**Radio-controlled flying wing for first-person-view flying**

**Who and why**
- The buyer is a hobby brand that sells online and through model shops, and renegotiates its price every year.
- Its customers want a small aircraft that carries their own camera gear and flies straight from the box.

**Volume and price**
- 10,000 a year.
- US$60 ex works, complete with battery and receiver, without transmitter and camera.

**Flight**
- Payload 100 g: camera and video transmitter, including a 26 x 26 mm board camera that needs a window. Supply: 5 V at 0.5 A, or 11.1 V.
- Balances with or without payload, with no ballast.
- 15 minutes at 50 km/h with payload.
- Holds level flight at cruise hands-off, without a flight computer.
- 11.1 V supply, 250 W drive.
- Survives a 5 g turn with payload.
- Each control surface travels 60 degrees and holds 0.15 N m about its hinge.

**Size and mass**
- Ships assembled in a carton 1,150 x 480 x 170 mm inside.
- At most 900 g in flight, payload included.

**Use**
- Hand launch, and landing on grass without wheels. Control linkages must stay off level ground.
- Battery changed without tools. Motor and radio replaceable.
- The motor stops when the radio signal is lost.
- 2.4 GHz receiver to EN 300 328.

**Maker**
- A foam moulder with hand assembly. Its foam comes out at 150 g/l, and sections under 3 mm do not fill.

---

Positions are x along the span, y aft from the nose datum and z up from the wing's chord plane, in mm.

**1. What the brief asks of the structure**

The parts add up to about 710 g: 360 g of equipment and 350 g of foam. My goal on the specification sheet is 620 g, which this foam does not reach. I therefore work with 0.81 kg including payload. A 5 g turn gives 0.81 x 9.81 x 5 / 2 = 20 N on each wing panel, acting about 290 mm out.

**2. Propeller behind, fins beside it**

A propeller in the nose would turn in front of the camera and meet the ground first. I put it at the tail. The nose stays solid, with up to 25 mm of foam ahead of the battery.

One central fin would stand on the motor's hump, ahead of the propeller. To match the area of two fins under the same carton lid, it would need more than twice their 100 mm root. Two fins, 196 mm apart at the root, stand outside the 152 mm propeller. Their section is symmetrical, so one mould serves both sides, which helps the price.

**3. Level flight without electronics**

The leading edge sweeps back 18 degrees and the trailing edge 9.5. The section is reflexed: its trailing edge stands 1.8 mm high, which holds the nose up with the elevons neutral. I estimate trim at about 13 m/s, or 47 km/h.

The shaft rises 8 degrees aft. Its line passes 24.5 - 133.5 x tan 8° = 5.7 mm above the chord plane at the balance point, so throttle changes should pitch the aircraft little.

**4. The battery is the ballast**

The 178 g pack slides 88 mm along its tray. Right forward, the aircraft balances at y = 206, an estimated 6% of the mean chord ahead of the neutral point. A 100 g payload at y = 66 takes 100 x 140 = 14,000 g mm forward. Moving the pack right aft returns 178 x 88 = 15,700 g mm. The balance point moves only 2 mm. Two pips under the stub wings mark where to test it.

**5. Hollow foam, because 150 g/l is heavy**

A solid panel of 0.072 m² and 12 mm mean thickness would weigh about 130 g, most of it behind the balance point. I core the panels to 4 mm walls and the pod to 5 mm, and close each panel with a moulded cover. A panel with its cover is then about 85 g.

A one-piece wing would need a tool over a metre long. I split it 118 mm from the centre line, where two keys on each stub locate the panel.

**6. Two kinds of carbon tube**

A straight spar at y = 225 runs out of the swept leading edge 379 mm from the centre, so it cannot reach the tip. I stop a 6 x 4 mm tube at 250 mm each side. A 4 x 3 mm tube then follows the leading edge from 150 to 416 mm, lapping the spar by 100 mm.

- Spar at the seam: 20 N x 172 mm / 17 mm³ = 202 MPa.
- Spar at the centre, if the pod carried nothing: 20 x 290 / 17 = 341 MPa.
- Stiffener at the spar's end: about 12 N x 120 mm / 4.3 mm³ = 335 MPa.

Pultruded carbon takes around 1,000 MPa. The foam between the two tubes must pass the load across, which needs a test.

**7. Elevons on tape**

A hinge moulded as a thin foam web would be far below the 3 mm that fills. Each elevon is therefore its own moulding on two tapes, one flat below and one folded into the V-groove above. They stick to each other in the 0.8 mm gap, so neither peels. The groove's two 18 degree faces leave 36 degrees upward, against 32 needed.

A 9 g class servo gives 0.12 N m on an 11 mm arm, and the horn is 15 mm long. At neutral, the weakest point, the elevon gets 0.12 x 15 / 11 = 0.164 N m. Servo throws of 45 degrees give about 31 degrees each way.

Two servos do all the steering. Rudders would add two more and their linkages, against the price.

**8. A motor that comes out of a slim hump**

A direct-drive 2212 motor, 2200 rpm/V, turns a folding 6 x 4 inch propeller. It needs no gearbox, which saves cost. At 0.08 N m it draws about 19 A, or 210 W, and turns 18,000 rpm for an estimated 6.5 N of thrust. That is 0.8 of the loaded weight, enough to climb away after a hand launch.

A cross-shaped mount would spread past the 27.8 mm motor and fatten the hump. A 2 mm aluminium mount with two feet below the motor stays within a 31 mm wide room. Undo two screws from behind and the motor slides out aft, once its plugs are parted under the hatch. A 3 mm plywood plate spreads the thrust into the foam and bears on a ridge in the belly.

**9. Landing without wheels**

The aircraft rests on its belly and on a skid beside each horn. The skids reach z = -30 and the horns -20.8, so the horns keep about 9 mm. A guard 19 mm deep stands ahead of each servo arm, whose tip is at -14.7.

The open propeller's lower tip reaches z = -45, 15 mm below the skids, so a fixed blade stopped upright could break on landing. I therefore let the blades fold aft, each about a pin 11 mm from the shaft. The controller is set to brake the motor, and the air lays the blades back, within 17 mm of the shaft and above z = 13. A blade still upright at touchdown is pushed aft by the ground. The yoke and pins add about 1.5 g, which moves the balance point 1.5 x 177 / 711 = 0.4 mm aft. The model draws the propeller open, as one piece.

**10. How each family is made**

- Foam pieces: bead-moulded foam. Trailing edges are 3 mm, pockets have 2 degrees of draft and seams 1 degree. The fins' slots lean 13 degrees, so their tabs are wedges of 15 degrees a side and the slots still draw straight up.
- Motor mount: stamped. At 10,000 a year a strip tool suits the price better than milling.
- Motor plate and battery tray: laser-cut plywood, flat.
- Horns and keepers: injection-moulded PA6 that snaps together through the elevon.
- Pushrods: 1.2 mm spring steel wire with a Z-bend.
- Bought: motor, propeller and adapter, servos, 30 A controller, receiver, 2200 mAh pack, tubes, magnets, tape and stoppers.

**11. Wires and air**

Servo leads lie in open grooves under the wing and come up through ports into the bay. Motor leads run through a duct in the pod top. The controller's regulator gives 5 V at 3 A, against 2 A for two stalled servos and 0.5 A for the camera.

Air enters by two ports under the nose, passes the pack and controller, and leaves through the motor.

**Order of assembly**

1. Glue tray, pads and aerial into the belly.
2. Glue motor plate, two magnets and spar into the pod top, then close the shells.
3. Tape the elevons; fit horns, keepers and stoppers. Glue in the stiffeners.
4. Join the panels to spar and keys, then glue on the covers.
5. Glue in the servos, fit the pushrods and set neutral. Glue in the fins.
6. Slide in the motor on its mount and drive two screws.
7. Fit controller, receiver and plugs through the hatch opening.
8. Fit the propeller, strap in the pack, glue two magnets into the hatch and close it.

**Service**

- The hatch lifts off two magnet pairs and a rear tongue. The pack comes out by strap and plug.
- Controller and receiver sit on adhesive pads under the hatch.

**Check against the brief**

- Volume: processes chosen for 10,000 a year.
- Price: US$60 is not shown. Bought parts, mouldings and hand assembly have to be costed before release. Direct drive, two servos, one fin mould, a stamped mount and stock electronics serve it. The folding propeller costs more than a fixed one.
- Carton: met, inside 1,150 x 480 x 170 mm, at 1,026 x about 453 x 146 mm with the propeller folded aft, or about 155 mm high if a blade hangs straight down.
- Mass: met by estimate, about 810 g in flight against 900 g. It misses my own 620 g empty goal by about 90 g.
- Payload and balance: met by calculation, with no ballast. The margin is only 5 to 6%, so the pack must be set on the pips.
- Camera supply: met, with 5 V from the receiver's spare socket (servos and camera take 2.5 A of 3 A, which leaves 0.5 A for the receiver) or 11.1 V from the balance plug. Camera window: missed for first-person-view flying. The window looks down and ahead and does not show the horizon, so a pilot's forward camera must go outside. Before release the pod needs a forward window with a clear view over the nose; drag may rise. Its place has to be worked out together with the hatch's magnets and finger dimples, which now take up that spot.
- 15 minutes at 50 km/h: to be tested. Using 80% of 24.4 Wh allows 78 W on average.
- Hands-off level flight: to be tested.
- 11.1 V, 250 W: met by the motor's rating; this propeller draws about 210 W at full throttle. I expect the motor to warm by about 50 K in a full-throttle climb, still to be tested.
- 5 g turn: tubes met; foam and glue to be tested.
- Control surfaces: met at the horn, with 62 degrees against 60 and at least 0.16 N m against 0.15. The pivots' 0.4 mm of play takes under 2 degrees, and the servo stalls only at 0.2 x 15 / 11 = 0.27 N m. The elevon's twist outboard of the horn is to be tested.
- Launch and landing: linkages clear level ground, and so do the folded blades. The running propeller does not: its lower tip reaches z = -45, below the skids. It cannot run on the ground, and the motor must be stopped before touchdown. The folding propeller's thrust, and its folding at landing speed, are to be tested.
- Hand launch: missed. Thrown by the pod, the aircraft carries its propeller past the hand, and a running one would injure it. The leaflet in the carton therefore has the pilot throw with the motor stopped, and open the throttle only when the aircraft has left the hand. That does not guard against a throttle opened too soon, so before release to customers it also needs a hold well outside the 152 mm disc. The hold's place and shape have to be worked out: 150 mm off centre, the wrist and the wing joint carry 0.81 x 9.81 x 0.15 = 1.2 N m before any throw. Flying speed and the wing joint have to be tested that way. The model lacks this hold and the forward window.
- Battery change, motor and radio access: met.
- Signal loss: the controller cuts the motor; to be tested.
- EN 300 328: to be confirmed for the bought receiver.
- There is no fuse, since it would cut the radio too. The battery plug is the only isolation.

design.py (build123d, millimetres) builds the pieces and their assembly, and ends with product, the parts list, where each made piece names the folder of its shop programs. Its other words: bodies: what moves as one, the first standing still; joins: how the copies of a body hold; joints: a tree, each at 0 in the pose drawn; loops: pins that close a linkage; cables: drawn only; order: each copy with the way it comes from, and how far; show: about six seconds of the product at work; in_place: wound, tied or threaded where it sits; yearly: how many are made in a year; spec: the ratings, loads, sizes and flows of such a product; turn: leaves its place by turning; drives: what moves each axis; tools: tool points with their payload; balances: it walks, flies, swims or balances. Part 1 of 2:

FILE: design.py
"""Flying wing of bead-moulded EPO foam, mm span, with pusher propeller and two elevons.

The airframe's pieces share one origin: x along the span (the left wing is at +x), y aft from
the nose, z up from the chord plane.
"""

import functools
import math

from build123d import *


# ---------------------------------------------------------------- skin
HALF_SPAN = 513
BELLY = 36  # chord plane over the floor
PARTING = 0.5  # the moulds part, and the pod's shells meet, this far over the chord plane
EDGE = 3  # trailing edges, the thinnest foam that fills
REFLEX = 1.8  # the trailing edge stands this high
DRAFT = 2  # pockets
SEAM_DRAFT = 1  # faces that meet in a seam
GLUE_GAP = 0.1
PIVOT_PLAY = 0.2  # a pin or wire in a moulded hole
LEAD_SWEEP, TRAIL_SWEEP = 18, 9.5
POD_WALL, WING_WALL, HATCH_WALL = 5, 4, 4
# With the pack right forward it balances on two pips under the stubs, 6% of the 222 mm mean chord ahead of the neutral point
BALANCE_X, BALANCE_Y, PIP_D, PIP_Z = 100, 206, 6, -10


def station(x):
    """A row of the straight, tapered part of the wing. The top runs out hollow and the bottom is deepest well aft, more so
    toward the tip: this reflex holds the nose up with the elevons neutral, at about 13 m/s."""
    lead = 102 + x * math.tan(math.radians(LEAD_SWEEP))
    trail = 339 + x * math.tan(math.radians(TRAIL_SWEEP))
    return (x, lead, trail, 0, 13.5 - x / 80, 24, 8.8 - x / 170, 38 + x / 60, 3)


# Control rows of the aerofoils: x, leading edge, trailing edge, rise, top, its place in % of
# the chord, bottom, its place in %, and how hollow the top runs out (1 round, 3 level).
POD_ROWS = [
    (0, -5, 357, 0, 44, 54, BELLY, 38, 1.1),
    (15, -3, 357, 0, 43, 54, BELLY, 38, 1.1),
    (30, 9, 357, 0, 40, 54, 34, 38, 1.1),
    (43, 29, 356, 0, 35, 52, 30, 37, 1.2),
    (54, 56, 356, 0, 30, 49, 24, 35, 1.3),
    (63, 84, 355, 0, 24, 44, 18, 32, 1.5),
    (72, 110, 355, 0, 18.5, 35, 12, 33, 2.0),
    (85, 126, 355, 0, 14, 27, 9, 37, 2.6),
    *map(station, (103, 123, 144)),
]
WING_ROWS = [
    *map(station, (110, 170, 230, 285, 338, 385)),
    (428, 243, 411, 0, 8, 23, 6, 45, 3),
    (463, 261, 416, 0, 6.3, 24, 4.5, 44, 3),
    (488, 283, 420, 4, 5.5, 28, 3.2, 40, 2.6),
    (502, 316, 422, 12, 5.2, 34, 2.6, 38, 2.0),
    (510, 352, 423, 19, 5, 40, 2.5, 36, 1.5),
    (HALF_SPAN, 390, 423, 22, 4.5, 50, 1.5, 40, 1.0),
]
FIN_ROWS = [  # x runs up the fin
    (x, lead, trail, 0, half, crest, half, crest, 1.2)
    for x, lead, trail, half, crest in [
        (-2, -1, 100, 5, 30), (22, 13, 121, 5, 30), (46, 32, 139, 4.5, 30), (68, 55, 156, 4, 32),
        (87, 80, 165, 3.5, 34), (102, 108, 161, 2.8, 38), (109, 142, 157, 1.7, 50)]
]
HUMP_ROWS = [(274, 4, 28), (284, 11, 34), (302, 21, 41), (328, 24, 47), (358, 22, 47)]  # y, half width, crest
HUMP_FULLNESS = 3
TAIL_Y = 355
# Outlines are lists of corners (x, y, radius); symmetric ones give their +x half.
TAIL_TRIM = [(24, TAIL_Y, 2), (26, 349, 3), (75, 345, 4), (92, 362, 0), (92, 380, 0)]
RIB_X, RIB_WIDTH, RIB_LENGTH, RIB_PROUD = 277, 10, 52, 3.5
GUARD_DEPTH = 19  # the rib runs on under the wing as a guard ahead of the servo arm
SKID_X, SKID_DEPTH = 288, 30  # it lands and rests on its belly and on a skid beside each horn
SKID_ROWS = [  # x runs down the skid
    (x, lead, trail, 0, half, 55, half, 55, 1)
    for x, lead, trail, half in [(2, 280, 341, 5), (13, 294, 340, 4.6), (23, 309, 339, 4), (28, 319, 338, 3.2), (SKID_DEPTH, 326, 336, 2.2)]
]

# ---------------------------------------------------------------- wing joint and spar
ROOT_X = 118
KEY_YS, KEY_LENGTH, KEY_REACH, KEY_R = (164, 274), 33, 20, 3
SPAR_D, SPAR_BORE, SPAR_LENGTH = 6, 4, 500
SPAR_Y = 225
SPAR_Z = PARTING + GLUE_GAP + SPAR_D / 2
# A thinner tube behind each leading edge laps the spar by 100 and carries the panel past the servo's pocket
STIFFENER_D, STIFFENER_BORE, STIFFENER_LENGTH, STIFFENER_X, STIFFENER_AFT = 4, 3, 280, 150, 24
# Each servo's lead lies in an open groove in the underside, under the spar, held by spots of glue
LEAD_GROOVE, LEAD_ROOF, LEAD_TURN_X, LEAD_END_Y = 5, -4, 251, 260
LEAD_PORT = (63, 75, 221, 239)  # where its plug passes up into the bay, from x to x and y to y
COVER = [(ROOT_X + GLUE_GAP, 202, 0), (143, 202, 3), (143, 157, 4), (436, 257, 6), (436, 369, 6), (143, 316, 4), (143, 269, 3),
         (ROOT_X + GLUE_GAP, 269, 0)]
WING_BAYS = [
    [(147, 180, 3), (222, 204, 3), (222, 218, 3), (123, 218, 3), (123, 206, 3), (147, 206, 3)],
    [(123, 232, 3), (244, 232, 3), (239, 285, 3), (260, 290, 3), (283, 290, 3), (283, 326, 3), (147, 302, 3), (147, 265, 3), (123, 265, 3)],
    [(259, 217, 3), (357, 248, 3), (357, 339, 3), (293, 328, 3), (293, 276, 2), (287, 276, 2), (287, 250, 3), (259, 246, 3)],
    [(361, 249, 3), (432, 272, 3), (432, 349, 3), (361, 339, 3)]]

# ---------------------------------------------------------------- pod
HATCH = [(34, 43, 41), (56, 130, 300), (48, 262, 22)]
HATCH_PLAY = 0.3
LEDGE_Z, LEDGE_THICK = 19, 4.5
OPENING = [(35, 71, 20), (48, 130, 200), (42, 255, 14)]
HATCH_HOLLOW = [(37, 78, 16), (49, 130, 200), (42, 254, 14)]
TONGUE, TONGUE_THICK = [(12, 256, 0), (12, 270, 4)], 4
DIMPLE_Y = 63
# Finger dimples, 9 deep, upright toward each other so that they can be pinched: height, inner edge, width, length
DIMPLE_ROWS = [(23.5, 4.4, 8, 12), (26, 3.8, 11.5, 16.5), (32, 3.5, 14, 20), (37, 3.3, 15, 22)]
MAGNET_D, MAGNET_H, MAGNET_X, MAGNET_Y = 8, 2, 23, 64
BATTERY, BATTERY_Y, BATTERY_TRAVEL = (34, 105, 25), 22, 88  # 3S 2200 mAh pack; it goes aft to balance a payload
# The nose is solid: the pack's front sits in a socket behind 25 mm of foam
BAY = [(21, BATTERY_Y - 0.7, 2), (22, 48, 6), (41, 64, 12), (60, 112, 40), (111, 148, 6), (112, 217, 6), (76, 218, 4), (76, 232, 4),
       (112, 233, 4), (112, 245, 4), (87, 246, 6), (86, 300, 8), (56, 332, 8), (31, 332, 6), (24, 316, 6)]
BAY_FLOOR, CHANNEL_HALF = -18, 19.5  # level of the rails under the tray; the strap passes between them
SHELF_YS = (88, 181)  # here the rails widen to shelves for controller, receiver and plugs
REAR_FLOOR, REAR_RIB_YS = -14, (236, 244)  # the rib on which the servos' plugs lie
DUCT, DUCT_ROOF = [(14, 244, 3), (14, 330, 3)], LEDGE_Z + TONGUE_THICK + HATCH_PLAY
BELLY_END, KEEL_HALF, KEEL_Z = 322, 22, -4
BELLY_TAIL = [(180, BELLY_END, 0), (76, BELLY_END, 6), (60, 338, 6), (KEEL_HALF, 338, 3), (KEEL_HALF, 380, 0)]
PEGS = [(side * x, y) for x, y in ((126, 180), (108, 254)) for side in (1, -1)]
PEG_D, PEG_H, PEG_TAPER = 9, 5, 5
CAMERA_Y, CAMERA_SEAT = 53, 26  # seat in the tray for a 26 mm board camera
# Ports in the belly: x, width, start of the ramp, front and back of the throat. The outer two cool the controller and the
# bay; the middle one is the window of a camera in the tray's seat
PORTS = [(32, 9, 44, 70, 83), (-32, 9, 44, 70, 83), (0, 16, 16, CAMERA_Y - 7, CAMERA_Y + 7)]

# ---------------------------------------------------------------- fins
FIN_ROOT, FIN_LEAN, FIN_PITCH = (98, 252, 16), 13, 5
PLINTH_HALF, PLINTH_FLARE, PLINTH_LENGTH, PLINTH_DEPTH = 5.3, 8, 102, 7
TAB_Y, TAB_LENGTH, TAB_WIDTH, TAB_DEPTH, TAB_TAPER = 36, 48, 7.5, 7, 15

# ---------------------------------------------------------------- elevons and linkage
ELEVON_IN, ELEVON_OUT, ELEVON_SLIT = 160, 407, 1.5
HORN_X, HINGE_Y, HINGE_SWEEP = 258, 350, 10.3
HINGE_Z, HINGE_PITCH = -2.6, 4.5  # the hinge lies in the lower skin, which rises aft at this angle
ELEVON_THROW, SERVO_THROW = 32, 45
# Two tapes, one flat below and one folded into the V-groove, stick to each other in the gap, so that neither can peel;
HINGE_GAP, HINGE_BEVEL = 0.8, 18
TAPE_WIDTH, TAPE_FOLD, TAPE_THICK, TAPE_LENGTH, REBATE_SLOPE = 16, 6, 0.1, 244, 60
HORN_THICK, HORN_ARM, HORN_EYE = 2.4, 15, 3.2
HORN_FOOT_FRONT, HORN_FOOT_BACK, HORN_FOOT_WIDTH, HORN_FOOT_THICK = 3, 19, 14, 1.6
# The horn's split stem snaps through the keeper, and the two squeeze the elevon between them
STEM_Y, STEM_LENGTH, PRONG, BARB, BARB_RAMP = 11, 4.4, 1.3, 0.4, 1.3
KEEPER_SEAT, KEEPER_SQUEEZE, KEEPER_WIDTH, KEEPER_LENGTH, KEEPER_THICK = 5.8, 0.2, 8, 9, 1.4
SERVO_AHEAD, SERVO_Z, SERVO_ARM = 85, 0.9, 11  # from the hinge line
SERVO_LENGTH, SERVO_THICK, SERVO_HEIGHT, SERVO_CAP = 23, 12, 24, 4  # 9 g servo case
SERVO_OFFSET, LUG_SPAN, LUG_THICK, LUG_DOWN = 5.5, 32, 2, 6.5
SPLINE_D, SPLINE_H = 4.8, 3.5
ARM_THICK, ARM_TOP = 1.5, 4.5
ROD_D, ROD_BEND_R, ROD_JOG, ROD_TOE, ROD_TAIL = 1.2, 2.4, 6.6, 5, 7
STOPPER_D, STOPPER_LENGTH, STOPPER_HOLE_Z = 5, 7, 3.4
STOPPER_PIN_D, STOPPER_FLOAT = 2.6, 0.15
STOPPER_PIN = HORN_THICK + 2 * STOPPER_FLOAT
STOPPER_GROOVE_D, STOPPER_GROOVE, STOPPER_END = 1.9, 0.55, 1.55  # for a DIN 6799 clip
STOPPER_TAP_DEPTH, STOPPER_DRILL_DEPTH = 4.4, 5.4  # M3
ROD_OUT = HORN_THICK / 2 + STOPPER_FLOAT + STOPPER_HOLE_Z  # the rod lies this far outboard of the horn
SERVO_OUT = ROD_OUT - ROD_JOG / 2 + ARM_THICK / 2 - ARM_TOP  # and the servo's top face this far
ROD_DROP = HORN_ARM + SERVO_Z - SERVO_ARM
ROD_SPAN = math.hypot(SERVO_AHEAD, ROD_DROP)

# ---------------------------------------------------------------- power train
THRUST_Z, MOTOR_Y = 24.5, 339.5  # middle of the motor's base
THRUST_ANGLE = 8  # the shaft rises aft, so that the thrust passes through the centre of gravity
MOTOR_D, MOTOR_LENGTH, SHAFT_D, SHAFT_OUT = 27.8, 26.5, 3.17, 14  # size 2212 outrunner
MOTOR_HOLES = [(pitch / 2, angle) for pitch, angle in ((16, 45), (19, 135), (16, 225), (19, 315))]  # 16 x 19 M3 base
MOTOR_BASE, MOTOR_TUBE_D, STATOR_D, STATOR_Z, STATOR_LENGTH = 4, 10, 22.7, 7, 11
BEARING_D, BEARING_WIDTH, BEARING_ZS = 7.94, 3.57, (1.6, 16)  # R2-5ZZ
MOTOR_ROOM_R, SCREW_ROOM_R, SCREW_ROOM_LENGTH, SCREW_ROOM_FLARE = 15.5, 13, 26, 0.15
# The slim hump has no room for the arms of a cross mount; this mount has two feet under the motor
MOUNT_THICK, MOUNT_R, MOUNT_FOOT, MOUNT_DROP, MOUNT_CORNER = 2, 14.7, 15, 21.5, 3
MOUNT_SCREWS = [(side * 10.5, 14.5) for side in (1, -1)]  # across, and down from the shaft
MOUNT_VENT_D, SHAFT_HOLE_D, M3_CLEARANCE = 5, 6, 3.4
# The bay's air leaves through vents in mount and motor base; in a full-throttle climb the motor warms by about 50 K
VENT_R, VENT_ANGLES = 10, (180, 270, 0)
NOTCH_HALF, NOTCH_TOP = 5.5, 9.5  # way of the motor's leads, down from the shaft
PLATE_THICK, PLATE_R, PLATE_FOOT, PLATE_DROP, PLATE_SILL = 3, 16.3, 20.5, 23.5, 4
PLATE_FRONT = -MOUNT_THICK - PLATE_THICK  # along the shaft from the motor's base
RIDGE_HALF, RIDGE_LENGTH, RIDGE_HEIGHT = 12, 7, 3.5  # in the belly; the plate's foot bears on it under thrust
BLIND_NUT_D, BLIND_NUT_LENGTH, BLIND_NUT_FLANGE, BLIND_NUT_THICK = 4, 2.8, 8, 0.8  # M3
COLLET_GAP, COLLET_LENGTH, COLLET_NOSE_D, COLLET_TAPER = 3.5, 25, 7, 8
COLLET_BORE, COLLET_BORE_DEPTH, COLLET_SLIT, COLLET_SLIT_DEPTH = SHAFT_D, 12.5, 0.5, 10
STUD_D, STUD_THREAD = 5, 9.5  # M5 left-hand, so that the propeller's drag tightens the nut
CONE_D, CONE_LENGTH, CONE_Z, CONE_BORE, CONE_R = 11, 8.5, 1.2, 5.2, 2
NUT_D, NUT_LENGTH, NUT_SHANK, NUT_TIP_R = 10, 17, 6, 2.5
NUT_TAP_DEPTH, NUT_DRILL_DEPTH, NUT_BAR_D, NUT_BAR_Z = 8.5, 10, 2, 13.5
PROP_R, PROP_HUB_D, PROP_HUB, PROP_BORE, PROP_ANGLE = 76, 12, 8, 5.1, 34  # 6 x 4 inch
# The blades fold aft about pins in a yoke, since a fixed one, stopped upright, would reach below the skids
FOLD_R, FOLD_EYE, FOLD_WIDTH, FOLD_PLAY, FOLD_PIN_D, YOKE_WIDTH = 11, 3, 4, 0.2, 2, 7.6
BLADE_ROWS = [  # radius, chord, thickness, angle
    (FOLD_R, 3.6, 4.6, 6), (13.5, 3.6, 4.6, 8), (16, 4, 4.4, 14), (20, 11, 2.8, 29), (28, 16, 2, 26), (40, 17.5, 1.7, 22),
    (52, 16, 1.4, 17), (63, 12.5, 1.2, 14.5), (72, 8, 1, 12.5), (PROP_R, 3.5, 0.9, 12)]
BLADE_EDGE, BLADE_CAMBER = 0.75, 0.035
COLLET_Z = MOTOR_LENGTH + COLLET_GAP  # along the shaft from the motor's base
PROP_Z = COLLET_Z + CONE_Z + CONE_LENGTH + PROP_HUB / 2

# ---------------------------------------------------------------- battery and radio
TRAY_HALF, TRAY_THICK, TRAY_FRONT, TRAY_BACK = 23.5, 2, 35, BATTERY_Y + BATTERY_TRAVEL + BATTERY[1] - 4
TRAY = [(19, TRAY_FRONT, 2), (19, 50, 10), (TRAY_HALF, 60, 10), (TRAY_HALF, TRAY_BACK, 4)]
PAYLOAD_Y = 66  # middle of the room that the pack leaves for camera and transmitter
STRAP_YS, STRAP_WIDTH, STRAP_THICK, STRAP_SLOT = (95, 135, 175), 20, 1, 2.5  # a pair of slots at each
TRAY_WINDOW = (18, 32, 5)  # between each pair of slots
PAD_THICK, BATTERY_PAD, BATTERY_PAD_Y = 1, (26, 140), 137
BATTERY_Z = BAY_FLOOR + TRAY_THICK + PAD_THICK
# Controller and receiver lie beside the pack, ahead of the centre of gravity and under the hatch
CONTROLLER, CONTROLLER_AT = (25, 44, 8), (36.5, 120)
RECEIVER, RECEIVER_AT = (22, 35, 9), (-35, 110)
PIN_PITCH, SOCKET_Y, SOCKET_FLOOR = 2.54, 11, 4  # three-pin servo sockets
PLUG, PIN, PIN_LENGTH, CONTACT_GRIP = (2.5, 7.9, 14), 0.64, 5, 0.02
POWER_PLUG, POWER_PLUG_AT = (8.2, 16, 15.6), (46, 178)  # XT60
BULLET_D, BULLET_LENGTH, BULLET_AT, BULLET_PITCH = 4.5, 18, (32, 160), 5.5
EXTENSION, EXTENSION_MOUTH, EXTENSION_AT = (4, 10.3, 20), 12, (19, sum(REAR_RIB_YS) / 2)  # shrouded servo socket
BALANCE_PLUG, BALANCE_PLUG_AT = (12, 7, 4), (-32, 165)  # four-pin JST-XH
AERIAL, AERIAL_AT = (6, 28, 1.5), (-44, 162)  # printed dipole
POWER_WIRE, PHASE_WIRE, SIGNAL_WIRE, COAX = 3.4, 2.8, 1.2, 1.1  # over the sheath: 14, 16 and 26 AWG, and the aerial's lead

ON_FLOOR = (Align.CENTER, Align.CENTER, Align.MIN)
HANGING = (Align.CENTER, Align.CENTER, Align.MAX)
FAR = 60  # a cutter's reach past the skin


# ================================================================ shapes that pieces share
def faired(rows, steps=2):
    """Rows along the cubic B-spline that has the given rows as its control points."""
    ends = [[2 * a - b for a, b in zip(rows[i], rows[j])] for i, j in ((0, 1), (-1, -2))]
    cage, out = [ends[0], *rows, ends[1]], []
    for k in range((len(rows) - 1) * steps + 1):
        i = min(k // steps, len(rows) - 2)
        t = k / steps - i
        weights = ((1 - t) ** 3, 3 * t**3 - 6 * t * t + 4, -3 * t**3 + 3 * t * t + 3 * t + 1, t**3)
        out.append([sum(w * v for w, v in zip(weights, column)) / 6 for column in zip(*cage[i:i + 4])])
    return out


def curve(points):
    return Edge.make_spline([Vector(p) for p in points], parameters=list(range(len(points))))


def ordinate(s, height, crest, tail, hollow):
    """Height of an aerofoil's side at the part s of its chord: an ellipse to the crest, then a cubic."""
    if s <= crest:
        return height * math.sqrt(1 - (1 - s / crest) ** 2)
    t = (s - crest) / (1 - crest)
    return tail + (height - tail) * (1 - t * t * (hollow - (hollow - 1) * t))


def aerofoil(row, reflex):
    x, lead, trail, rise, top, crest, bottom, keel, hollow = row
    spots = [(s := 1 - math.cos(k * math.pi / 24), lead + s * (trail - lead)) for k in range(13)]
    tail = EDGE / 2 + rise / 20  # the same thickness, measured upright on the curled tip
    upper = [(x, y, rise + ordinate(s, top, crest / 100, tail + reflex, hollow)) for s, y in spots]
    lower = [(x, y, rise - ordinate(s, bottom, keel / 100, tail - reflex, 1.2)) for s, y in spots]
    return Wire([curve(upper[::-1] + lower[1:]), Edge.make_line(lower[-1], upper[-1])])


def lofted(rows, reflex=REFLEX):
    return Solid.make_loft([aerofoil(row, reflex) for row in faired(rows)])


def both_sides(half):
    return [*half, *((-x, y, r) for x, y, r in reversed(half))]


def oblong(x0, x1, y0, y1, r=0):
    return [(x0, y0, r), (x1, y0, r), (x1, y1, r), (x0, y1, r)]


def outline(corners, grow=0, z=0):
    """The closed line round these corners, which run anticlockwise, grown all round, at height z."""
    points, arcs = [Vector(x, y, z) for x, y, _ in corners], []
    for k, point in enumerate(points):
        come, go = (point - points[k - 1]).normalized(), (points[(k + 1) % len(points)] - point).normalized()
        turn = math.atan2(come.cross(go).Z, come.dot(go))
        out = (come + go).cross(Vector(0, 0, 1)).normalized()
        point += out * (grow / math.cos(turn / 2))
        r = corners[k][2] and max(corners[k][2] + (grow if turn > 0 else -grow), 0.2)
        reach, bulge = r * math.tan(abs(turn) / 2), math.copysign(r / math.cos(turn / 2) - r, turn)
        arcs.append((point - come * reach, point - out * bulge, point + go * reach))
    edges = []
    for k, (start, middle, end) in enumerate(arcs):
        edges.append(Edge.make_line(arcs[k - 1][2], start))
        if corners[k][2]:
            edges.append(Edge.make_three_point_arc(start, middle, end))
    return Wire(edges)


def tapered(corners, z0, z1, taper, grow=0):
    """The outline at z0, drawn to z1; it narrows by the taper, or widens if that is negative."""
    far = grow - abs(z1 - z0) * math.tan(math.radians(taper))
    return Solid.make_loft([outline(corners, grow, z0), outline(corners, far, z1)], ruled=True)


def pocket(corners, floor, mouth, grow=0):
    """A moulded pocket: true to size at its floor, drafted to its mouth."""
    return tapered(corners, floor, mouth, -DRAFT, grow)


def trimmer(corners, reach=FAR, grow=0, draft=SEAM_DRAFT):
    """A cutter that leaves walls drafted both ways from the parting."""
    far = grow + reach * math.tan(math.radians(draft))
    levels = ((far, PARTING - reach), (grow, PARTING), (far, PARTING + reach))
    return Solid.make_loft([outline(corners, *level) for level in levels], ruled=True)


def along_x(points, x0, x1):
    """The polygon of these (y, z) points, drawn along x."""
    return Solid.extrude(Face(Wire.make_polygon([(x0, y, z) for y, z in points])), (x1 - x0, 0, 0))


def arch(radius, foot, drop):
    """A gateway about the shaft: round above, flaring to the half width foot at drop below it."""
    with BuildSketch() as sketch:
        with BuildLine():
            turn = math.acos(radius / math.hypot(foot, drop)) - math.atan2(drop, foot)
            x, z = radius * math.cos(turn), radius * math.sin(turn)
            ThreePointArc((x, z), (0, radius), (-x, z))
            Polyline((-x, z), (-foot, -drop), (foot, -drop), (x, z))
        make_face()
    return sketch.face()


def shaft_frame():
    """On the motor's base: y aft along the shaft, z up."""
    return Pos(0, MOTOR_Y, THRUST_Z) * Rot(THRUST_ANGLE, 0, 0)


def tunnel(radius, flare, front, back):
    """A gateway along the shaft, open below. Its sides lean by the slope flare, and its front wall draws straight down."""
    drop = 39
    lean = (radius + drop) * math.tan(math.radians(THRUST_ANGLE + SEAM_DRAFT))
    gateway = Solid.extrude(Plane.XZ.offset(-back) * arch(radius, radius + flare * drop, drop), (0, front - back - 2 * lean, 0))
    behind = along_x([(front + lean, 2 * radius + drop), (front - 2 * lean, -radius - 2 * drop), (FAR, -radius - 2 * drop), (FAR, 2 * radius + drop)], -FAR, FAR)
    return (gateway & behind).moved(shaft_frame())


def fin_seat(side):
    """On the fin's root: y along it, z up the fin."""
    x, y, z = FIN_ROOT
    return Pos(side * x, y, z) * Rot(0, side * FIN_LEAN, 0) * Rot(-FIN_PITCH, 0, 0)


def hinge_frame(side=1):
    """On the hinge line at the horn: x along the line, y aft, z up."""
    return Pos(side * HORN_X, HINGE_Y, HINGE_Z) * Rot(0, 0, side * HINGE_SWEEP)


def stiffener_frame(side=1):
    """At the stiffener's inner end, on the chord plane: x along it."""
    return Pos(side * STIFFENER_X, station(STIFFENER_X)[1] + STIFFENER_AFT, 0) * Rot(0, 0, 90 - side * (90 - LEAD_SWEEP))


@functools.cache
def pod_skin():
    return lofted([(-row[0], *row[1:]) for row in POD_ROWS[:0:-1]] + POD_ROWS)


@functools.cache
def wing_skin():
    return lofted(WING_ROWS)


def hump():
    base, arches = REFLEX, []
    for y, half, crest in faired(HUMP_ROWS, 3):
        rays = [(math.cos(k * math.pi / 12), math.sin(k * math.pi / 12)) for k in range(13)]
        reach = [(abs(c) ** HUMP_FULLNESS + abs(s) ** HUMP_FULLNESS) ** (-1 / HUMP_FULLNESS) for c, s in rays]
        points = [(half * r * c, y, base + (crest - base) * r * s) for (c, s), r in zip(rays, reach)]
        arches.append(Wire([curve(points), Edge.make_line(points[-1], points[0])]))
    return Solid.make_loft(arches)


def plinth(side):
    """The flared foot that carries a fin: its sections widen and come level as they sink into the stub wing."""
    x, y, z = FIN_ROOT
    sections = []
    for sunk in (1, 2 / 3, 1 / 3, 0):
        flare = PLINTH_FLARE * sunk**2
        plan = both_sides([(3, -0.3, 2.8), (PLINTH_HALF, 11, 25), (PLINTH_HALF, PLINTH_LENGTH - flare, 1.5)])
        place = Pos(side * (x - sunk), y, z - PLINTH_DEPTH * sunk) * Rot(0, side * FIN_LEAN * (1 - sunk), 0) * Rot(sunk - FIN_PITCH, 0, 0)
        sections.append(outline(plan, flare).moved(place))
    return Solid.make_loft(sections)


def fin_tab(grow=0):
    """A wedge, so that its leaning slot still draws straight up."""
    plan = oblong(-TAB_WIDTH / 2, TAB_WIDTH / 2, TAB_Y - TAB_LENGTH / 2, TAB_Y + TAB_LENGTH / 2, 3)
    over = 0.5
    return tapered(plan, over, -TAB_DEPTH - grow, TAB_TAPER, grow + over * math.tan(math.radians(TAB_TAPER)))


def root_seam(closed_at):
    """The keyed seam between stub and panel, closed to an outline at that x."""
    keys = [corner for y in KEY_YS for corner in (
        (ROOT_X, y, KEY_R), (ROOT_X + KEY_REACH, y, KEY_R),
        (ROOT_X + KEY_REACH, y + KEY_LENGTH, KEY_R), (ROOT_X, y + KEY_LENGTH, KEY_R))]
    corners = [(ROOT_X, 100, 0), *keys, (ROOT_X, 400, 0), (closed_at, 400, 0), (closed_at, 100, 0)]
    return corners if closed_at < ROOT_X else corners[::-1]


@functools.cache
def pod_trimmers():
    stub_end = trimmer(root_seam(ROOT_X + FAR), reach=20)
    return [stub_end, stub_end.mirror(Plane.YZ), trimmer(both_sides(TAIL_TRIM), draft=DRAFT)]


BELLY_PLAN = both_sides([(180, -30, 0), *BELLY_TAIL])


def tube_groove(d, y, x0, x1):
    """Open below, for a tube that lies on the parting."""
    r = d / 2 + GLUE_GAP
    spread, z = r + (r + 1) * math.tan(math.radians(DRAFT)), PARTING + r
    left, right = (x0, y - r, z), (x0, y + r, z)
    crown = Edge.make_three_point_arc(left, (x0, y, z + r), right)
    sides = Wire.make_polygon([right, (x0, y + spread, PARTING - 1), (x0, y - spread, PARTING - 1), left], close=False)
    return Solid.extrude(Face(Wire([crown, *sides.edges()])), (x1 - x0, 0, 0))


def magnet_seat(x, floor, mouth):
    return cone_at(x, MAGNET_Y, floor, mouth, MAGNET_D + 2 * GLUE_GAP, -SEAM_DRAFT)


def cone_at(x, y, z0, z1, d, taper):
    plane = Plane((x, y, z0), z_dir=(0, 0, z1 - z0))
    return Solid.make_cone(d / 2, d / 2 - abs(z1 - z0) * math.tan(math.radians(taper)), abs(z1 - z0), plane)


def cored(skin, plan, wall, way, level=PARTING, grow=0):
    """The room within a plan, from level up (way 1) or down (-1) to a wall's thickness short of the skin."""
    return skin.moved(Pos(0, 0, -way * wall)) & tapered(plan, level - way, level + way * 45, DRAFT, grow)


def hatch_frame():
    return pocket(both_sides(HATCH), LEDGE_Z - LEDGE_THICK, FAR, POD_WALL)


@functools.cache
def pod_top_hollows():
    """Open below in the pod top: duct, motor room, grooves and peg sockets."""
    draft, ear = math.tan(math.radians(DRAFT)), (PLATE_FOOT - PLATE_R) / PLATE_DROP
    reach = ROOT_X + 5
    return [
        pocket(both_sides(DUCT), DUCT_ROOF, -12),
        tunnel(SCREW_ROOM_R, SCREW_ROOM_FLARE, PLATE_FRONT - SCREW_ROOM_LENGTH, PLATE_FRONT + 1),
        tunnel(PLATE_R + GLUE_GAP, ear, PLATE_FRONT, GLUE_GAP - MOUNT_THICK),
        tunnel(MOTOR_ROOM_R, draft, -MOUNT_THICK - 1, MOTOR_LENGTH),
        tube_groove(SPAR_D, SPAR_Y, -reach, reach),
        *(cone_at(x, y, PARTING - 1, PARTING + PEG_H + 0.5, PEG_D + 0.4, PEG_TAPER) for x, y in PEGS),
    ]


def belly_room():
    """The bay, less the sill under the pack's nose, the tray's rails with their shelves, and the rear rib."""
    front, back = SHELF_YS
    rail = [(CHANNEL_HALF, TRAY_FRONT - 2, 0), (TRAY_HALF + 1, TRAY_FRONT - 2, 0), (TRAY_HALF + 1, front, 3), (FAR + 5, front, 0),
            (FAR + 5, back, 0), (TRAY_HALF + 1, back, 3), (TRAY_HALF + 1, TRAY_BACK, 2), (CHANNEL_HALF, TRAY_BACK, 2)]
    rail = pocket(rail, BAY_FLOOR, -BELLY)
    sill = pocket(oblong(-FAR, FAR, 0, TRAY_FRONT - 2 * GLUE_GAP), BATTERY_Z, -BELLY)
    rib = pocket(oblong(-FAR - 5, FAR + 5, *REAR_RIB_YS), REAR_FLOOR, -BELLY)
    return cored(pod_skin(), both_sides(BAY), POD_WALL, -1).cut(sill, rail, rail.mirror(Plane.YZ), rib)


def belly_port(x, width, ramp, front, back):
    """A ramp in the belly that opens into the bay's floor."""
    half = width / 2
    mouth = outline(oblong(x - half - 1, x + half + 1, ramp, back + 1, 3), z=-BELLY - 2)
    throat = outline(oblong(x - half, x + half, front, back, 3), z=BAY_FLOOR - 0.5)
    return Solid.make_loft([mouth, throat], ruled=True)


def plate_ridge():
    low, high = (shaft_frame() * Pos(0, PLATE_FRONT, -PLATE_DROP + up) for up in (-1, RIDGE_HEIGHT))
    (_, y0, z0), (_, y1, z1) = low.position, high.position
    return along_x([(y0, z0), (y1, z1), (y1 - RIDGE_LENGTH / 2, z1), (y0 - RIDGE_LENGTH, z0)], -RIDGE_HALF, RIDGE_HALF)


def aft_of_hinge(side):
    """All that lies behind the wing's hinge face and its land for the tape (side -1), or behind the elevon's and over its flat underside (side 1)."""
    up, down = 15, 12
    bevel = HINGE_GAP / 2 + up * math.tan(math.radians(HINGE_BEVEL))
    land = TAPE_WIDTH / 2 + 0.2
    under = [(FAR, 0)] if side > 0 else [(FAR, -down), (-land - down * math.tan(math.radians(REBATE_SLOPE)), -down), (-land, 0)]
    points = [(side * HINGE_GAP / 2, 0), (side * bevel, up), (FAR, up), *under]
    return along_x(points, -200, 200).moved(hinge_frame() * Rot(HINGE_PITCH, 0, 0))


def between_slits(side):
    """The elevon's span, out to the slits' far walls (side -1) or their near ones (side 1); the slits open upward."""
    low = -8
    half = ELEVON_SLIT / 2 + low * math.tan(math.radians(DRAFT))
    return tapered(oblong(ELEVON_IN + side * half, ELEVON_OUT - side * half, 290, 440), low, 20, side * DRAFT)


def servo_pocket():
    middle, roof = SERVO_OFFSET - SERVO_AHEAD, SERVO_Z + SERVO_THICK / 2
    base, lug, top, arm = SERVO_OUT - SERVO_HEIGHT, SERVO_OUT - LUG_DOWN, SERVO_OUT - SERVO_CAP + 1, ROD_OUT + 2
    case = [(base, SERVO_LENGTH / 2), (lug - LUG_THICK - 0.5, SERVO_LENGTH / 2), (lug - LUG_THICK - 0.5, LUG_SPAN / 2),
            (lug + 0.5, LUG_SPAN / 2), (lug + 0.5, SERVO_LENGTH / 2)]
    swing = SERVO_ARM + 1
    plan = [*((x, middle - y, 0) for x, y in case[:3]), (top, middle - LUG_SPAN / 2, 0), (arm, -swing - SERVO_AHEAD, 2),
            (arm, swing - SERVO_AHEAD, 2), (top, swing - SERVO_AHEAD, 0), (top, middle + SERVO_LENGTH / 2, 0),
            *((x, middle + y, 0) for x, y in reversed(case))]
    return pocket(plan, roof, -12, GLUE_GAP).moved(hinge_frame())


def lead_groove():
    """From the servo's pocket forward, then inboard across cover and belly to the port."""
    half = LEAD_GROOVE / 2
    plan = [(LEAD_PORT[1] - 3, SPAR_Y - half, 0), (LEAD_TURN_X + half, SPAR_Y - half, 6 + half), (LEAD_TURN_X + half, LEAD_END_Y, 0),
            (LEAD_TURN_X - half, LEAD_END_Y, 0), (LEAD_TURN_X - half, SPAR_Y + half, 6 - half), (LEAD_PORT[1] - 3, SPAR_Y + half, 0)]
    return pocket(plan, LEAD_ROOF, -20)


def lead_ways():
    """Open below in the belly: each side's groove and port."""
    left = [lead_groove(), pocket(oblong(*LEAD_PORT, 2), LEAD_ROOF + 1, -BELLY)]
    return left + [way.mirror(Plane.YZ) for way in left]


def wing_grooves():
    """Open below in a panel: the ways for spar and stiffener."""
    return [tube_groove(SPAR_D, SPAR_Y, ROOT_X - 5, SPAR_LENGTH / 2 + 1),
            tube_groove(STIFFENER_D, 0, -0.5, STIFFENER_LENGTH + 0.5).moved(stiffener_frame())]


def leading_edge_rib():
    rows = []
    for angle in range(-90, 91, 30):
        x = RIB_X + RIB_WIDTH / 2 * math.sin(math.radians(angle))
        inset = RIB_WIDTH / 2 * (1 - math.cos(math.radians(angle)))
        lead, top = station(x)[1] - RIB_PROUD, station(x)[4] + RIB_PROUD - 1
        trail = station(RIB_X)[1] - RIB_PROUD + RIB_LENGTH
        rows.append((x, lead + inset, trail - inset, 0, top - inset, 72, GUARD_DEPTH - inset, 66, 1))
    return lofted(rows, 0)


def dimple(side):
    return Solid.make_loft([Wire(Edge.make_ellipse(width / 2, length / 2, Plane((side * (inner + width / 2), DIMPLE_Y, z))))
                            for z, inner, width, length in DIMPLE_ROWS])


def stem_slot(grow):
    return oblong(-HORN_THICK / 2 - grow, HORN_THICK / 2 + grow, STEM_Y - STEM_LENGTH / 2 - grow, STEM_Y + STEM_LENGTH / 2 + grow)


def blade_section(radius, chord, thickness, angle):
    """A cambered section with blunt edges; the leading edge is at -y and the back toward -z."""
    width, slope = chord * math.cos(math.radians(angle)), math.tan(math.radians(angle))
    back, face = [], []
    for k in range(9):
        s = (k / 8) ** 2
        y = (s - 0.5) * width
        middle = y * slope - 4 * BLADE_CAMBER * chord * s * (1 - s)
        half = BLADE_EDGE / 2 + (thickness - BLADE_EDGE) * 1.3 * math.sqrt(s) * (1 - s)
        back.append((radius, y, middle - half))
        face.append((radius, y, middle + half))
    return Wire([curve(back), Edge.make_line(back[-1], face[-1]), curve(face[::-1]), Edge.make_line(face[0], back[0])])


def drilled(d, top, depth):
    """A blind hole down from top, ending in the point of a 118 degree drill."""
    point = d / 2 / math.tan(math.radians(59))
    section = Wire.make_polygon([(0, 0, top), (d / 2, 0, top), (d / 2, 0, top - depth), (0, 0, top - depth - point)])
    return Solid.revolve(Face(section), 360, Axis.Z)


def mirrored(piece):
    with BuildPart() as part:
        add(piece)
        mirror(about=Plane.YZ, mode=Mode.REPLACE)
    return part.part


# ================================================================ foam mouldings
@functools.cache
def make_pod_top():
    with BuildPart() as top:
        add(pod_skin())
        add([hump(), plinth(1), plinth(-1)])
        add(tapered(BELLY_PLAN, PARTING, -FAR, -SEAM_DRAFT, GLUE_GAP), mode=Mode.SUBTRACT)
        add(pod_trimmers(), mode=Mode.SUBTRACT)
        add(cored(pod_skin(), both_sides(BAY), POD_WALL, 1) - hatch_frame(), mode=Mode.SUBTRACT)
        # hatch ledge, opening and magnet seats
        add(tapered(both_sides(HATCH), LEDGE_Z, FAR, -SEAM_DRAFT), mode=Mode.SUBTRACT)
        add(pocket(both_sides(OPENING), LEDGE_Z - LEDGE_THICK - 1, LEDGE_Z + 1), mode=Mode.SUBTRACT)
        for side in (1, -1):
            add(magnet_seat(side * MAGNET_X, LEDGE_Z - MAGNET_H, LEDGE_Z + 1), mode=Mode.SUBTRACT)
            add(fin_tab(GLUE_GAP / 2).moved(fin_seat(side)), mode=Mode.SUBTRACT)
        for hollow in pod_top_hollows():
            add(hollow, mode=Mode.SUBTRACT)
    return top.part


@functools.cache
def make_pod_belly():
    with BuildPart() as belly:
        add(pod_skin())
        # keel, which closes the motor room from below
        with BuildSketch(Plane.XY.offset(KEEL_Z)):
            with Locations((0, BELLY_END + 5)):
                Rectangle(2 * KEEL_HALF + 4, TAIL_Y - BELLY_END, align=(Align.CENTER, Align.MIN))
        extrude(amount=REFLEX - KEEL_Z)
        add(tapered(BELLY_PLAN, PARTING, -FAR, SEAM_DRAFT), mode=Mode.INTERSECT)
        add(pod_trimmers(), mode=Mode.SUBTRACT)
        add(belly_room(), mode=Mode.SUBTRACT)
        add([belly_port(*port) for port in PORTS], mode=Mode.SUBTRACT)
        for way in lead_ways():
            add(way, mode=Mode.SUBTRACT)
        add([cone_at(side * BALANCE_X, BALANCE_Y, PIP_Z, PIP_Z + 3, PIP_D / 2, -30) for side in (1, -1)])
        add(plate_ridge())
        with BuildSketch(Plane.XY.offset(PARTING)):
            with Locations(*PEGS):
                Circle(PEG_D / 2)
        extrude(amount=PEG_H, taper=PEG_TAPER)
    return belly.part


@functools.cache
def make_hatch():
    with BuildPart() as hatch:
        add(pod_skin())
        add(tapered(both_sides(HATCH), LEDGE_Z, FAR, SEAM_DRAFT, -HATCH_PLAY), mode=Mode.INTERSECT)
        add(tapered(both_sides(TONGUE), LEDGE_Z, LEDGE_Z + TONGUE_THICK, DRAFT))
        add(cored(pod_skin(), both_sides(HATCH_HOLLOW), HATCH_WALL, 1, LEDGE_Z), mode=Mode.SUBTRACT)
        for side in (1, -1):
            add(magnet_seat(side * MAGNET_X, LEDGE_Z + MAGNET_H, LEDGE_Z - 1), mode=Mode.SUBTRACT)
            add(dimple(side), mode=Mode.SUBTRACT)
    return hatch.part


@functools.cache
def make_wing_left():
    with BuildPart() as wing:
        add(wing_skin())
        add(leading_edge_rib())
        add(trimmer(root_seam(ROOT_X - FAR), 20, GLUE_GAP), mode=Mode.SUBTRACT)
        add(between_slits(-1) & aft_of_hinge(-1), mode=Mode.SUBTRACT)
        # rebate for the cover, and the bays over it
        add(tapered(COVER, PARTING, -SKID_DEPTH - 2, -SEAM_DRAFT, 2 * GLUE_GAP), mode=Mode.SUBTRACT)
        add([cored(wing_skin(), bay, WING_WALL, 1) for bay in WING_BAYS], mode=Mode.SUBTRACT)
        for hollow in (*wing_grooves(), servo_pocket()):
            add(hollow, mode=Mode.SUBTRACT)
    return wing.part


def make_wing_right():
    return mirrored(make_wing_left())


@functools.cache
def make_wing_cover_left():
    """The panel's lower skin, with the skid: it closes the bays and the tubes' grooves, and leaves the servo and its lead open."""
    with BuildPart() as cover:
        add(wing_skin())
        add(leading_edge_rib())
        add(lofted(SKID_ROWS, 0).moved(Pos(SKID_X, 0, 0) * Rot(0, 90, 0)))
        add(tapered(COVER, PARTING, -SKID_DEPTH - 2, SEAM_DRAFT), mode=Mode.INTERSECT)
        add([cored(wing_skin(), bay, WING_WALL, -1) for bay in WING_BAYS], mode=Mode.SUBTRACT)
        for way in (servo_pocket(), lead_groove()):
            add(way, mode=Mode.SUBTRACT)
    return cover.part


def make_wing_cover_right():
    return mirrored(make_wing_cover_left())


@functools.cache
def make_elevon_left():
    seat = oblong(-KEEPER_WIDTH / 2, KEEPER_WIDTH / 2, STEM_Y - KEEPER_LENGTH / 2, STEM_Y + KEEPER_LENGTH / 2, 1.5)
    with BuildPart() as elevon:
        add(wing_skin())
        add(aft_of_hinge(1), mode=Mode.INTERSECT)
        add(between_slits(1), mode=Mode.INTERSECT)
        # seat for the keeper, and slot for the horn's stem
        for cutter in (pocket(seat, KEEPER_SEAT, 10, 0.2), pocket(stem_slot(GLUE_GAP), -1, 10)):
            add(cutter.moved(hinge_frame()), mode=Mode.SUBTRACT)
    return elevon.part


def make_elevon_right():
    return mirrored(make_elevon_left())


@functools.cache
def make_fin():
    """Lies flat as moulded: x up the fin, y aft. One moulding serves both sides."""
    with BuildPart() as fin:
        add(lofted(FIN_ROWS, 0))
        add(trimmer(oblong(-20, 0, -20, 140), 10), mode=Mode.SUBTRACT)
        add(fin_tab().moved(Rot(0, 90, 0)))
    return fin.part


# ================================================================ motor mount and plywood
def motor_holes():
    return [(r * math.cos(math.radians(angle)), r * math.sin(math.radians(angle))) for r, angle in MOTOR_HOLES]


def mount_corners():
    """About the shaft, with y down: round top, two feet and the notch between them."""
    return both_sides([(MOUNT_FOOT, -MOUNT_R, MOUNT_R - 0.2), (MOUNT_FOOT, MOUNT_DROP, MOUNT_CORNER), (NOTCH_HALF, MOUNT_DROP, 2),
                       (NOTCH_HALF, NOTCH_TOP, MOUNT_CORNER)])


def mount_holes():
    """Diameter and place of each hole."""
    vents = [(VENT_R * math.cos(math.radians(angle)), VENT_R * math.sin(math.radians(angle))) for angle in VENT_ANGLES]
    return [(SHAFT_HOLE_D, (0, 0)), *((MOUNT_VENT_D, at) for at in vents), *((M3_CLEARANCE, at) for at in motor_holes() + MOUNT_SCREWS)]


def make_motor_mount():
    """Stays on the motor, and comes off aft with it when the two screws in its feet are undone."""
    with BuildPart() as mount:
        with BuildSketch():
            add(Face(outline(mount_corners())))
            for d, at in mount_holes():
                with Locations(at):
                    Circle(d / 2, mode=Mode.SUBTRACT)
        extrude(amount=MOUNT_THICK)
    return mount.part


def motor_plate_outline():
    """Seen from the front, about the shaft."""
    with BuildSketch() as sketch:
        add(arch(PLATE_R, PLATE_FOOT, PLATE_DROP))
        # keyhole for the screws' heads, the leads and the cooling air
        Circle(SCREW_ROOM_R, mode=Mode.SUBTRACT)
        RectangleRounded(2 * NOTCH_HALF, PLATE_DROP - PLATE_SILL, 2, align=(Align.CENTER, Align.MAX), mode=Mode.SUBTRACT)
        with Locations(*((x, -y) for x, y in MOUNT_SCREWS)):
            Circle(BLIND_NUT_D / 2 + GLUE_GAP, mode=Mode.SUBTRACT)
    return sketch.face()


def make_motor_plate():
    with BuildPart() as plate:
        extrude(motor_plate_outline(), PLATE_THICK)
    return plate.part


def tray_outline():
    with BuildSketch() as sketch:
        add(Face(outline(both_sides(TRAY))))
        with Locations((0, CAMERA_Y)):
            RectangleRounded(CAMERA_SEAT + 0.4, CAMERA_SEAT + 0.4, 1, mode=Mode.SUBTRACT)
        with Locations(*((0, y) for y in STRAP_YS)):
            RectangleRounded(*TRAY_WINDOW, mode=Mode.SUBTRACT)
        with Locations(*((side * (BATTERY[0] + STRAP_THICK) / 2, y) for side in (1, -1) for y in STRAP_YS)):
            SlotOverall(STRAP_WIDTH + 2, STRAP_SLOT, rotation=90, mode=Mode.SUBTRACT)
    return sketch.face()


def make_battery_tray():
    with BuildPart() as tray:
        extrude(tray_outline(), TRAY_THICK)
    return tray.part


# ================================================================ linkage
def make_horn():
    """Lies flat as moulded: x up, y aft of the hinge line, z along it. The foot lies on the hinge tape and the elevon's underside."""
    def foot(y, down):
        return (y * math.tan(math.radians(HINGE_PITCH)) - TAPE_THICK - down, y)

    catch, half = KEEPER_SEAT - KEEPER_SQUEEZE + KEEPER_THICK, STEM_LENGTH / 2
    with BuildPart() as horn:
        with BuildSketch():  # blade
            with BuildLine():
                eye = CenterArc((-HORN_ARM, 0), HORN_EYE, 138, 150)
                Polyline(eye @ 1, foot(HORN_FOOT_FRONT + 0.5, 1), foot(HORN_FOOT_BACK - 0.5, 1), eye @ 0)
            make_face()
            with Locations((-HORN_ARM, 0)):
                Circle((STOPPER_PIN_D + PIVOT_PLAY) / 2, mode=Mode.SUBTRACT)
        extrude(amount=HORN_THICK / 2, both=True)
        with BuildSketch():  # two barbed prongs
            prong = [(0, half - PRONG), (catch + BARB_RAMP, half - PRONG), (catch + BARB_RAMP, half - 0.2), (catch + 0.2, half + BARB),
                     (catch, half + BARB), (catch, half), (0, half)]
            with Locations((0, STEM_Y)):
                Polygon(*prong, align=None)
                Polygon(*((x, -y) for x, y in reversed(prong)), align=None)
        extrude(amount=HORN_THICK / 2, both=True)
        with BuildSketch():  # foot
            Polygon(foot(HORN_FOOT_FRONT, 0), foot(HORN_FOOT_BACK, 0), foot(HORN_FOOT_BACK, HORN_FOOT_THICK),
                    foot(HORN_FOOT_FRONT, HORN_FOOT_THICK), align=None)
        extrude(amount=HORN_FOOT_WIDTH / 2, both=True, taper=SEAM_DRAFT)
    return horn.part


def make_keeper():
    with BuildPart() as keeper:
        add(tapered(oblong(-KEEPER_WIDTH / 2, KEEPER_WIDTH / 2, -KEEPER_LENGTH / 2, KEEPER_LENGTH / 2, 1.5), 0, KEEPER_THICK, DRAFT))
        with BuildSketch():
            Rectangle(HORN_THICK + 2 * GLUE_GAP, STEM_LENGTH + 2 * GLUE_GAP)
        extrude(amount=KEEPER_THICK, mode=Mode.SUBTRACT)
    return keeper.part


def make_pushrod():
    """The Z-bend crosses the servo arm along x at the origin; the rod runs aft along y."""
    with BuildPart() as rod:
        with BuildLine() as path:
            FilletPolyline((-ROD_JOG / 2, -ROD_TOE), (-ROD_JOG / 2, 0), (ROD_JOG / 2, 0), (ROD_JOG / 2, ROD_SPAN + ROD_TAIL), radius=ROD_BEND_R)
        with BuildSketch(Plane((-ROD_JOG / 2, -ROD_TOE, 0), z_dir=(0, 1, 0))):
            Circle(ROD_D / 2)
        sweep(path=path.line)
    return rod.part


# ================================================================ bought: hinge tape and pushrod stopper
def make_hinge_tape():  # the two strips are drawn as one
    gap, fold = HINGE_GAP / 2, HINGE_GAP / 2 + TAPE_FOLD * math.tan(math.radians(HINGE_BEVEL))
    half = [(TAPE_WIDTH / 2, -TAPE_THICK), (TAPE_WIDTH / 2, 0), (gap, 0), (fold, TAPE_FOLD), (fold - TAPE_THICK, TAPE_FOLD), (gap - TAPE_THICK, TAPE_THICK)]
    with BuildPart() as tape:
        with BuildSketch(Plane.YZ):
            Polygon(*half, *((-y, z) for y, z in reversed(half)), align=None)
        extrude(amount=TAPE_LENGTH / 2, both=True)
    return tape.part


def make_stopper():
    """Pivots in the horn on its pin; an M3 set screw clamps the pushrod in its cross hole."""
    with BuildPart() as stopper:
        with BuildSketch(Plane.XZ):
            barrel, pin, neck = STOPPER_D / 2, STOPPER_PIN_D / 2, STOPPER_GROOVE_D / 2
            shoulder, tip = -STOPPER_PIN, -STOPPER_PIN - STOPPER_END
            Polygon((0, tip), (pin - 0.3, tip), (pin, tip + 0.3), (pin, shoulder - STOPPER_GROOVE), (neck, shoulder - STOPPER_GROOVE),
                    (neck, shoulder), (pin, shoulder), (pin, 0), (barrel, 0), (barrel, STOPPER_LENGTH - 0.3),
                    (barrel - 0.3, STOPPER_LENGTH), (0, STOPPER_LENGTH), align=None)
        revolve(axis=Axis.Z)
        add(drilled(2.5, STOPPER_LENGTH, STOPPER_DRILL_DEPTH), mode=Mode.SUBTRACT)
        with Locations((0, 0, STOPPER_LENGTH)):
            Cylinder(1.5, STOPPER_TAP_DEPTH, align=HANGING, mode=Mode.SUBTRACT)
        with Locations((0, 0, STOPPER_HOLE_Z)):
            Cylinder(ROD_D / 2 + 0.05, STOPPER_D + 1, rotation=(90, 0, 0), mode=Mode.SUBTRACT)
    return stopper.part


# ================================================================ bought: propeller and its adapter
def taper_radius(z):
    return COLLET_NOSE_D / 2 - z * math.tan(math.radians(COLLET_TAPER))


def taper_end(d):
    return (COLLET_NOSE_D - d) / 2 / math.tan(math.radians(COLLET_TAPER))


def make_collet():
    with BuildPart() as collet:
        with BuildSketch(Plane.XZ):
            Polygon((0, 0), (taper_radius(0), 0), (STUD_D / 2, taper_end(STUD_D)), (STUD_D / 2, COLLET_LENGTH - 0.5),
                    (STUD_D / 2 - 0.5, COLLET_LENGTH), (0, COLLET_LENGTH), align=None)
        revolve(axis=Axis.Z)
        add(drilled(COLLET_BORE, 0, COLLET_BORE_DEPTH).moved(Rot(180, 0, 0)), mode=Mode.SUBTRACT)
        Cone(COLLET_BORE / 2 + 0.3, COLLET_BORE / 2, 0.3, align=ON_FLOOR, mode=Mode.SUBTRACT)
        for angle in (0, 90):
            Box(COLLET_NOSE_D + 1, COLLET_SLIT, COLLET_SLIT_DEPTH, rotation=(0, 0, angle), align=ON_FLOOR, mode=Mode.SUBTRACT)
    return collet.part

def make_drive_cone():
    with BuildPart() as cone:
        with BuildSketch(Plane.XZ) as section:
            Polygon((taper_radius(CONE_Z), 0), (CONE_D / 2, 0), (CONE_D / 2, CONE_LENGTH), (CONE_BORE / 2, CONE_LENGTH),
                    (CONE_BORE / 2, taper_end(CONE_BORE) - CONE_Z), align=None)
            fillet(section.vertices().sort_by_distance((CONE_D / 2, 0, 0))[0], CONE_R)
        revolve(axis=Axis.Z)
    return cone.part


def nut_nose():
    """Radius of the bullet's flank, and the point (r, z) where it runs into the round tip."""
    rise, side = NUT_LENGTH - NUT_TIP_R - NUT_SHANK, NUT_D / 2 - NUT_TIP_R
    flank = NUT_TIP_R + (rise * rise + side * side) / (2 * side)
    angle = math.asin(rise / (flank - NUT_TIP_R))
    return flank, (NUT_TIP_R * math.cos(angle), NUT_LENGTH - NUT_TIP_R + NUT_TIP_R * math.sin(angle))


def make_bullet_nut():
    flank, join = nut_nose()
    with BuildPart() as nut:
        with BuildSketch(Plane.XZ):
            with BuildLine():
                Polyline((0, NUT_LENGTH), (0, 0), (NUT_D / 2, 0), (NUT_D / 2, NUT_SHANK))
                RadiusArc((NUT_D / 2, NUT_SHANK), join, -flank)
                RadiusArc(join, (0, NUT_LENGTH), -NUT_TIP_R)
            make_face()
        revolve(axis=Axis.Z)
        add(drilled(4.2, 0, NUT_DRILL_DEPTH).moved(Rot(180, 0, 0)), mode=Mode.SUBTRACT)
        Cylinder(STUD_D / 2, NUT_TAP_DEPTH, align=ON_FLOOR, mode=Mode.SUBTRACT)
        with Locations((0, 0, NUT_BAR_Z)):  # for a tommy bar
            Cylinder(NUT_BAR_D / 2, NUT_D, rotation=(0, 90, 0), mode=Mode.SUBTRACT)
    return nut.part


@functools.cache
def make_propeller():
    """Folding, but drawn open, with yoke, pins and blades as one."""
    blade = Solid.make_loft([blade_section(*row) for row in faired(BLADE_ROWS)])
    with BuildPart() as propeller:
        with BuildSketch(Plane.YZ):
            r, end = PROP_HUB_D / 2, PROP_HUB / 2
            with BuildLine():  # the hub is crowned, for draft
                ThreePointArc((r - 0.25, -end), (r, 0), (r - 0.25, end))
                Polyline((r - 0.25, end), (0, end), (0, -end), (r - 0.25, -end))
            make_face()
        revolve(axis=Axis.Z)
        with BuildSketch(Plane.XZ):  # yoke
            SlotOverall(2 * (FOLD_R + FOLD_EYE), 2 * FOLD_EYE)
        extrude(amount=YOKE_WIDTH / 2, both=True)
        with Locations((FOLD_R, 0, 0), (-FOLD_R, 0, 0)):  # its forks, with the pins and the blades' eyes
            Box(2 * (FOLD_EYE + 2 * FOLD_PLAY), FOLD_WIDTH + 2 * FOLD_PLAY, PROP_HUB, mode=Mode.SUBTRACT)
            Cylinder(FOLD_PIN_D / 2, YOKE_WIDTH + 1, rotation=(90, 0, 0))
            Cylinder(FOLD_EYE, FOLD_WIDTH, rotation=(90, 0, 0))
        with PolarLocations(0, 2):
            add(blade)
        Cylinder(PROP_BORE / 2, PROP_HUB, mode=Mode.SUBTRACT)
    return propeller.part


# ================================================================ bought: motor
def make_motor_base():
    with BuildPart() as base:
        Cylinder(MOTOR_D / 2, MOTOR_BASE, align=ON_FLOOR)
        chamfer(base.edges().filter_by(GeomType.CIRCLE).sort_by(Axis.Z)[0], 1)
        Cylinder(MOTOR_TUBE_D / 2, BEARING_ZS[1] + BEARING_WIDTH, align=ON_FLOOR)
        Cylinder(BEARING_D / 2 - 0.5, MOTOR_LENGTH, align=ON_FLOOR, mode=Mode.SUBTRACT)
        Cylinder(BEARING_D / 2, BEARING_ZS[0] + BEARING_WIDTH, align=ON_FLOOR, mode=Mode.SUBTRACT)
        with Locations((0, 0, BEARING_ZS[1])):
            Cylinder(BEARING_D / 2, BEARING_WIDTH, align=ON_FLOOR, mode=Mode.SUBTRACT)
        with BuildSketch():
            with Locations(*motor_holes()):
                Circle(1.5)
            with PolarLocations(VENT_R, len(VENT_ANGLES), start_angle=VENT_ANGLES[0], angular_range=270):  # vents
                SlotOverall(MOUNT_VENT_D + 2, MOUNT_VENT_D, rotation=90)
            with Locations((0, 11.5)):  # way for the leads
                SlotOverall(3 * PHASE_WIRE + 0.6, PHASE_WIRE + 0.2)
        extrude(amount=MOTOR_BASE, mode=Mode.SUBTRACT)
    return base.part


def make_motor_stator():
    """Twelve wound teeth."""
    with BuildPart() as stator:
        with BuildSketch():
            Circle(STATOR_D / 2)
            Circle(STATOR_D / 2 - 0.8, mode=Mode.SUBTRACT)
            with PolarLocations(STATOR_D / 2, 12, start_angle=15):
                Rectangle(3, 1.3, mode=Mode.SUBTRACT)
            with PolarLocations(8.3, 12):
                Rectangle(5.2, 1.6)
            Circle(MOTOR_TUBE_D / 2 + 1.3)
            Circle(MOTOR_TUBE_D / 2, mode=Mode.SUBTRACT)
        extrude(amount=STATOR_LENGTH)
        with BuildSketch(Plane.XY.offset(-1.8)):
            with PolarLocations(8.5, 12):
                RectangleRounded(3.4, 3.3, 0.8)
        extrude(amount=STATOR_LENGTH + 3.6)
    return stator.part


def make_motor_rotor():
    """Can with fourteen magnets, vented end bell and shaft."""
    rim, bell, seat = MOTOR_BASE + 0.6, 21.5, BEARING_ZS[1] + BEARING_WIDTH
    wall, shaft = MOTOR_D / 2 - 0.9, SHAFT_D / 2
    with BuildPart() as rotor:
        with BuildSketch(Plane.XZ):
            Polygon((0, 0.2), (shaft, 0.2), (shaft, 0.95), (1.15, 0.95), (1.15, 1.6), (shaft, 1.6), (shaft, seat), (2.2, seat),
                    (2.2, seat + 0.6), (4, seat + 0.6), (4, MOTOR_LENGTH - 2), (8, MOTOR_LENGTH - 2), (wall, bell - 0.5), (wall, rim),
                    (MOTOR_D / 2, rim), (MOTOR_D / 2, bell + 1), (9, MOTOR_LENGTH), (shaft, MOTOR_LENGTH),
                    (shaft, MOTOR_LENGTH + SHAFT_OUT - 0.3), (shaft - 0.3, MOTOR_LENGTH + SHAFT_OUT), (0, MOTOR_LENGTH + SHAFT_OUT), align=None)
        revolve(axis=Axis.Z)
        with BuildSketch(Plane.XY.offset(STATOR_Z)):
            with PolarLocations(STATOR_D / 2 + 0.25, 14):
                Rectangle(1.6, 4, align=(Align.MIN, Align.CENTER))
        extrude(amount=STATOR_LENGTH)
        with BuildSketch(Plane.XY.offset(bell - 1)):
            with PolarLocations(8.5, 5):
                Circle(2.8)
        extrude(amount=MOTOR_LENGTH, mode=Mode.SUBTRACT)
    return rotor.part


def ring(outside, bore, height):
    with BuildPart() as part:
        Cylinder(outside / 2, height, align=ON_FLOOR)
        Cylinder(bore / 2, height, align=ON_FLOOR, mode=Mode.SUBTRACT)
    return part.part


def make_outer_ring():
    return ring(BEARING_D, 4.7, BEARING_WIDTH)


def make_inner_ring():
    return ring(4.6, SHAFT_D, BEARING_WIDTH)


def e_clip(groove, outside, thickness):
    with BuildPart() as clip:
        add(ring(outside, groove, thickness))
        Box(outside, 0.85 * groove, 3 * thickness, align=(Align.MIN, Align.CENTER, Align.CENTER), mode=Mode.SUBTRACT)
    return clip.part
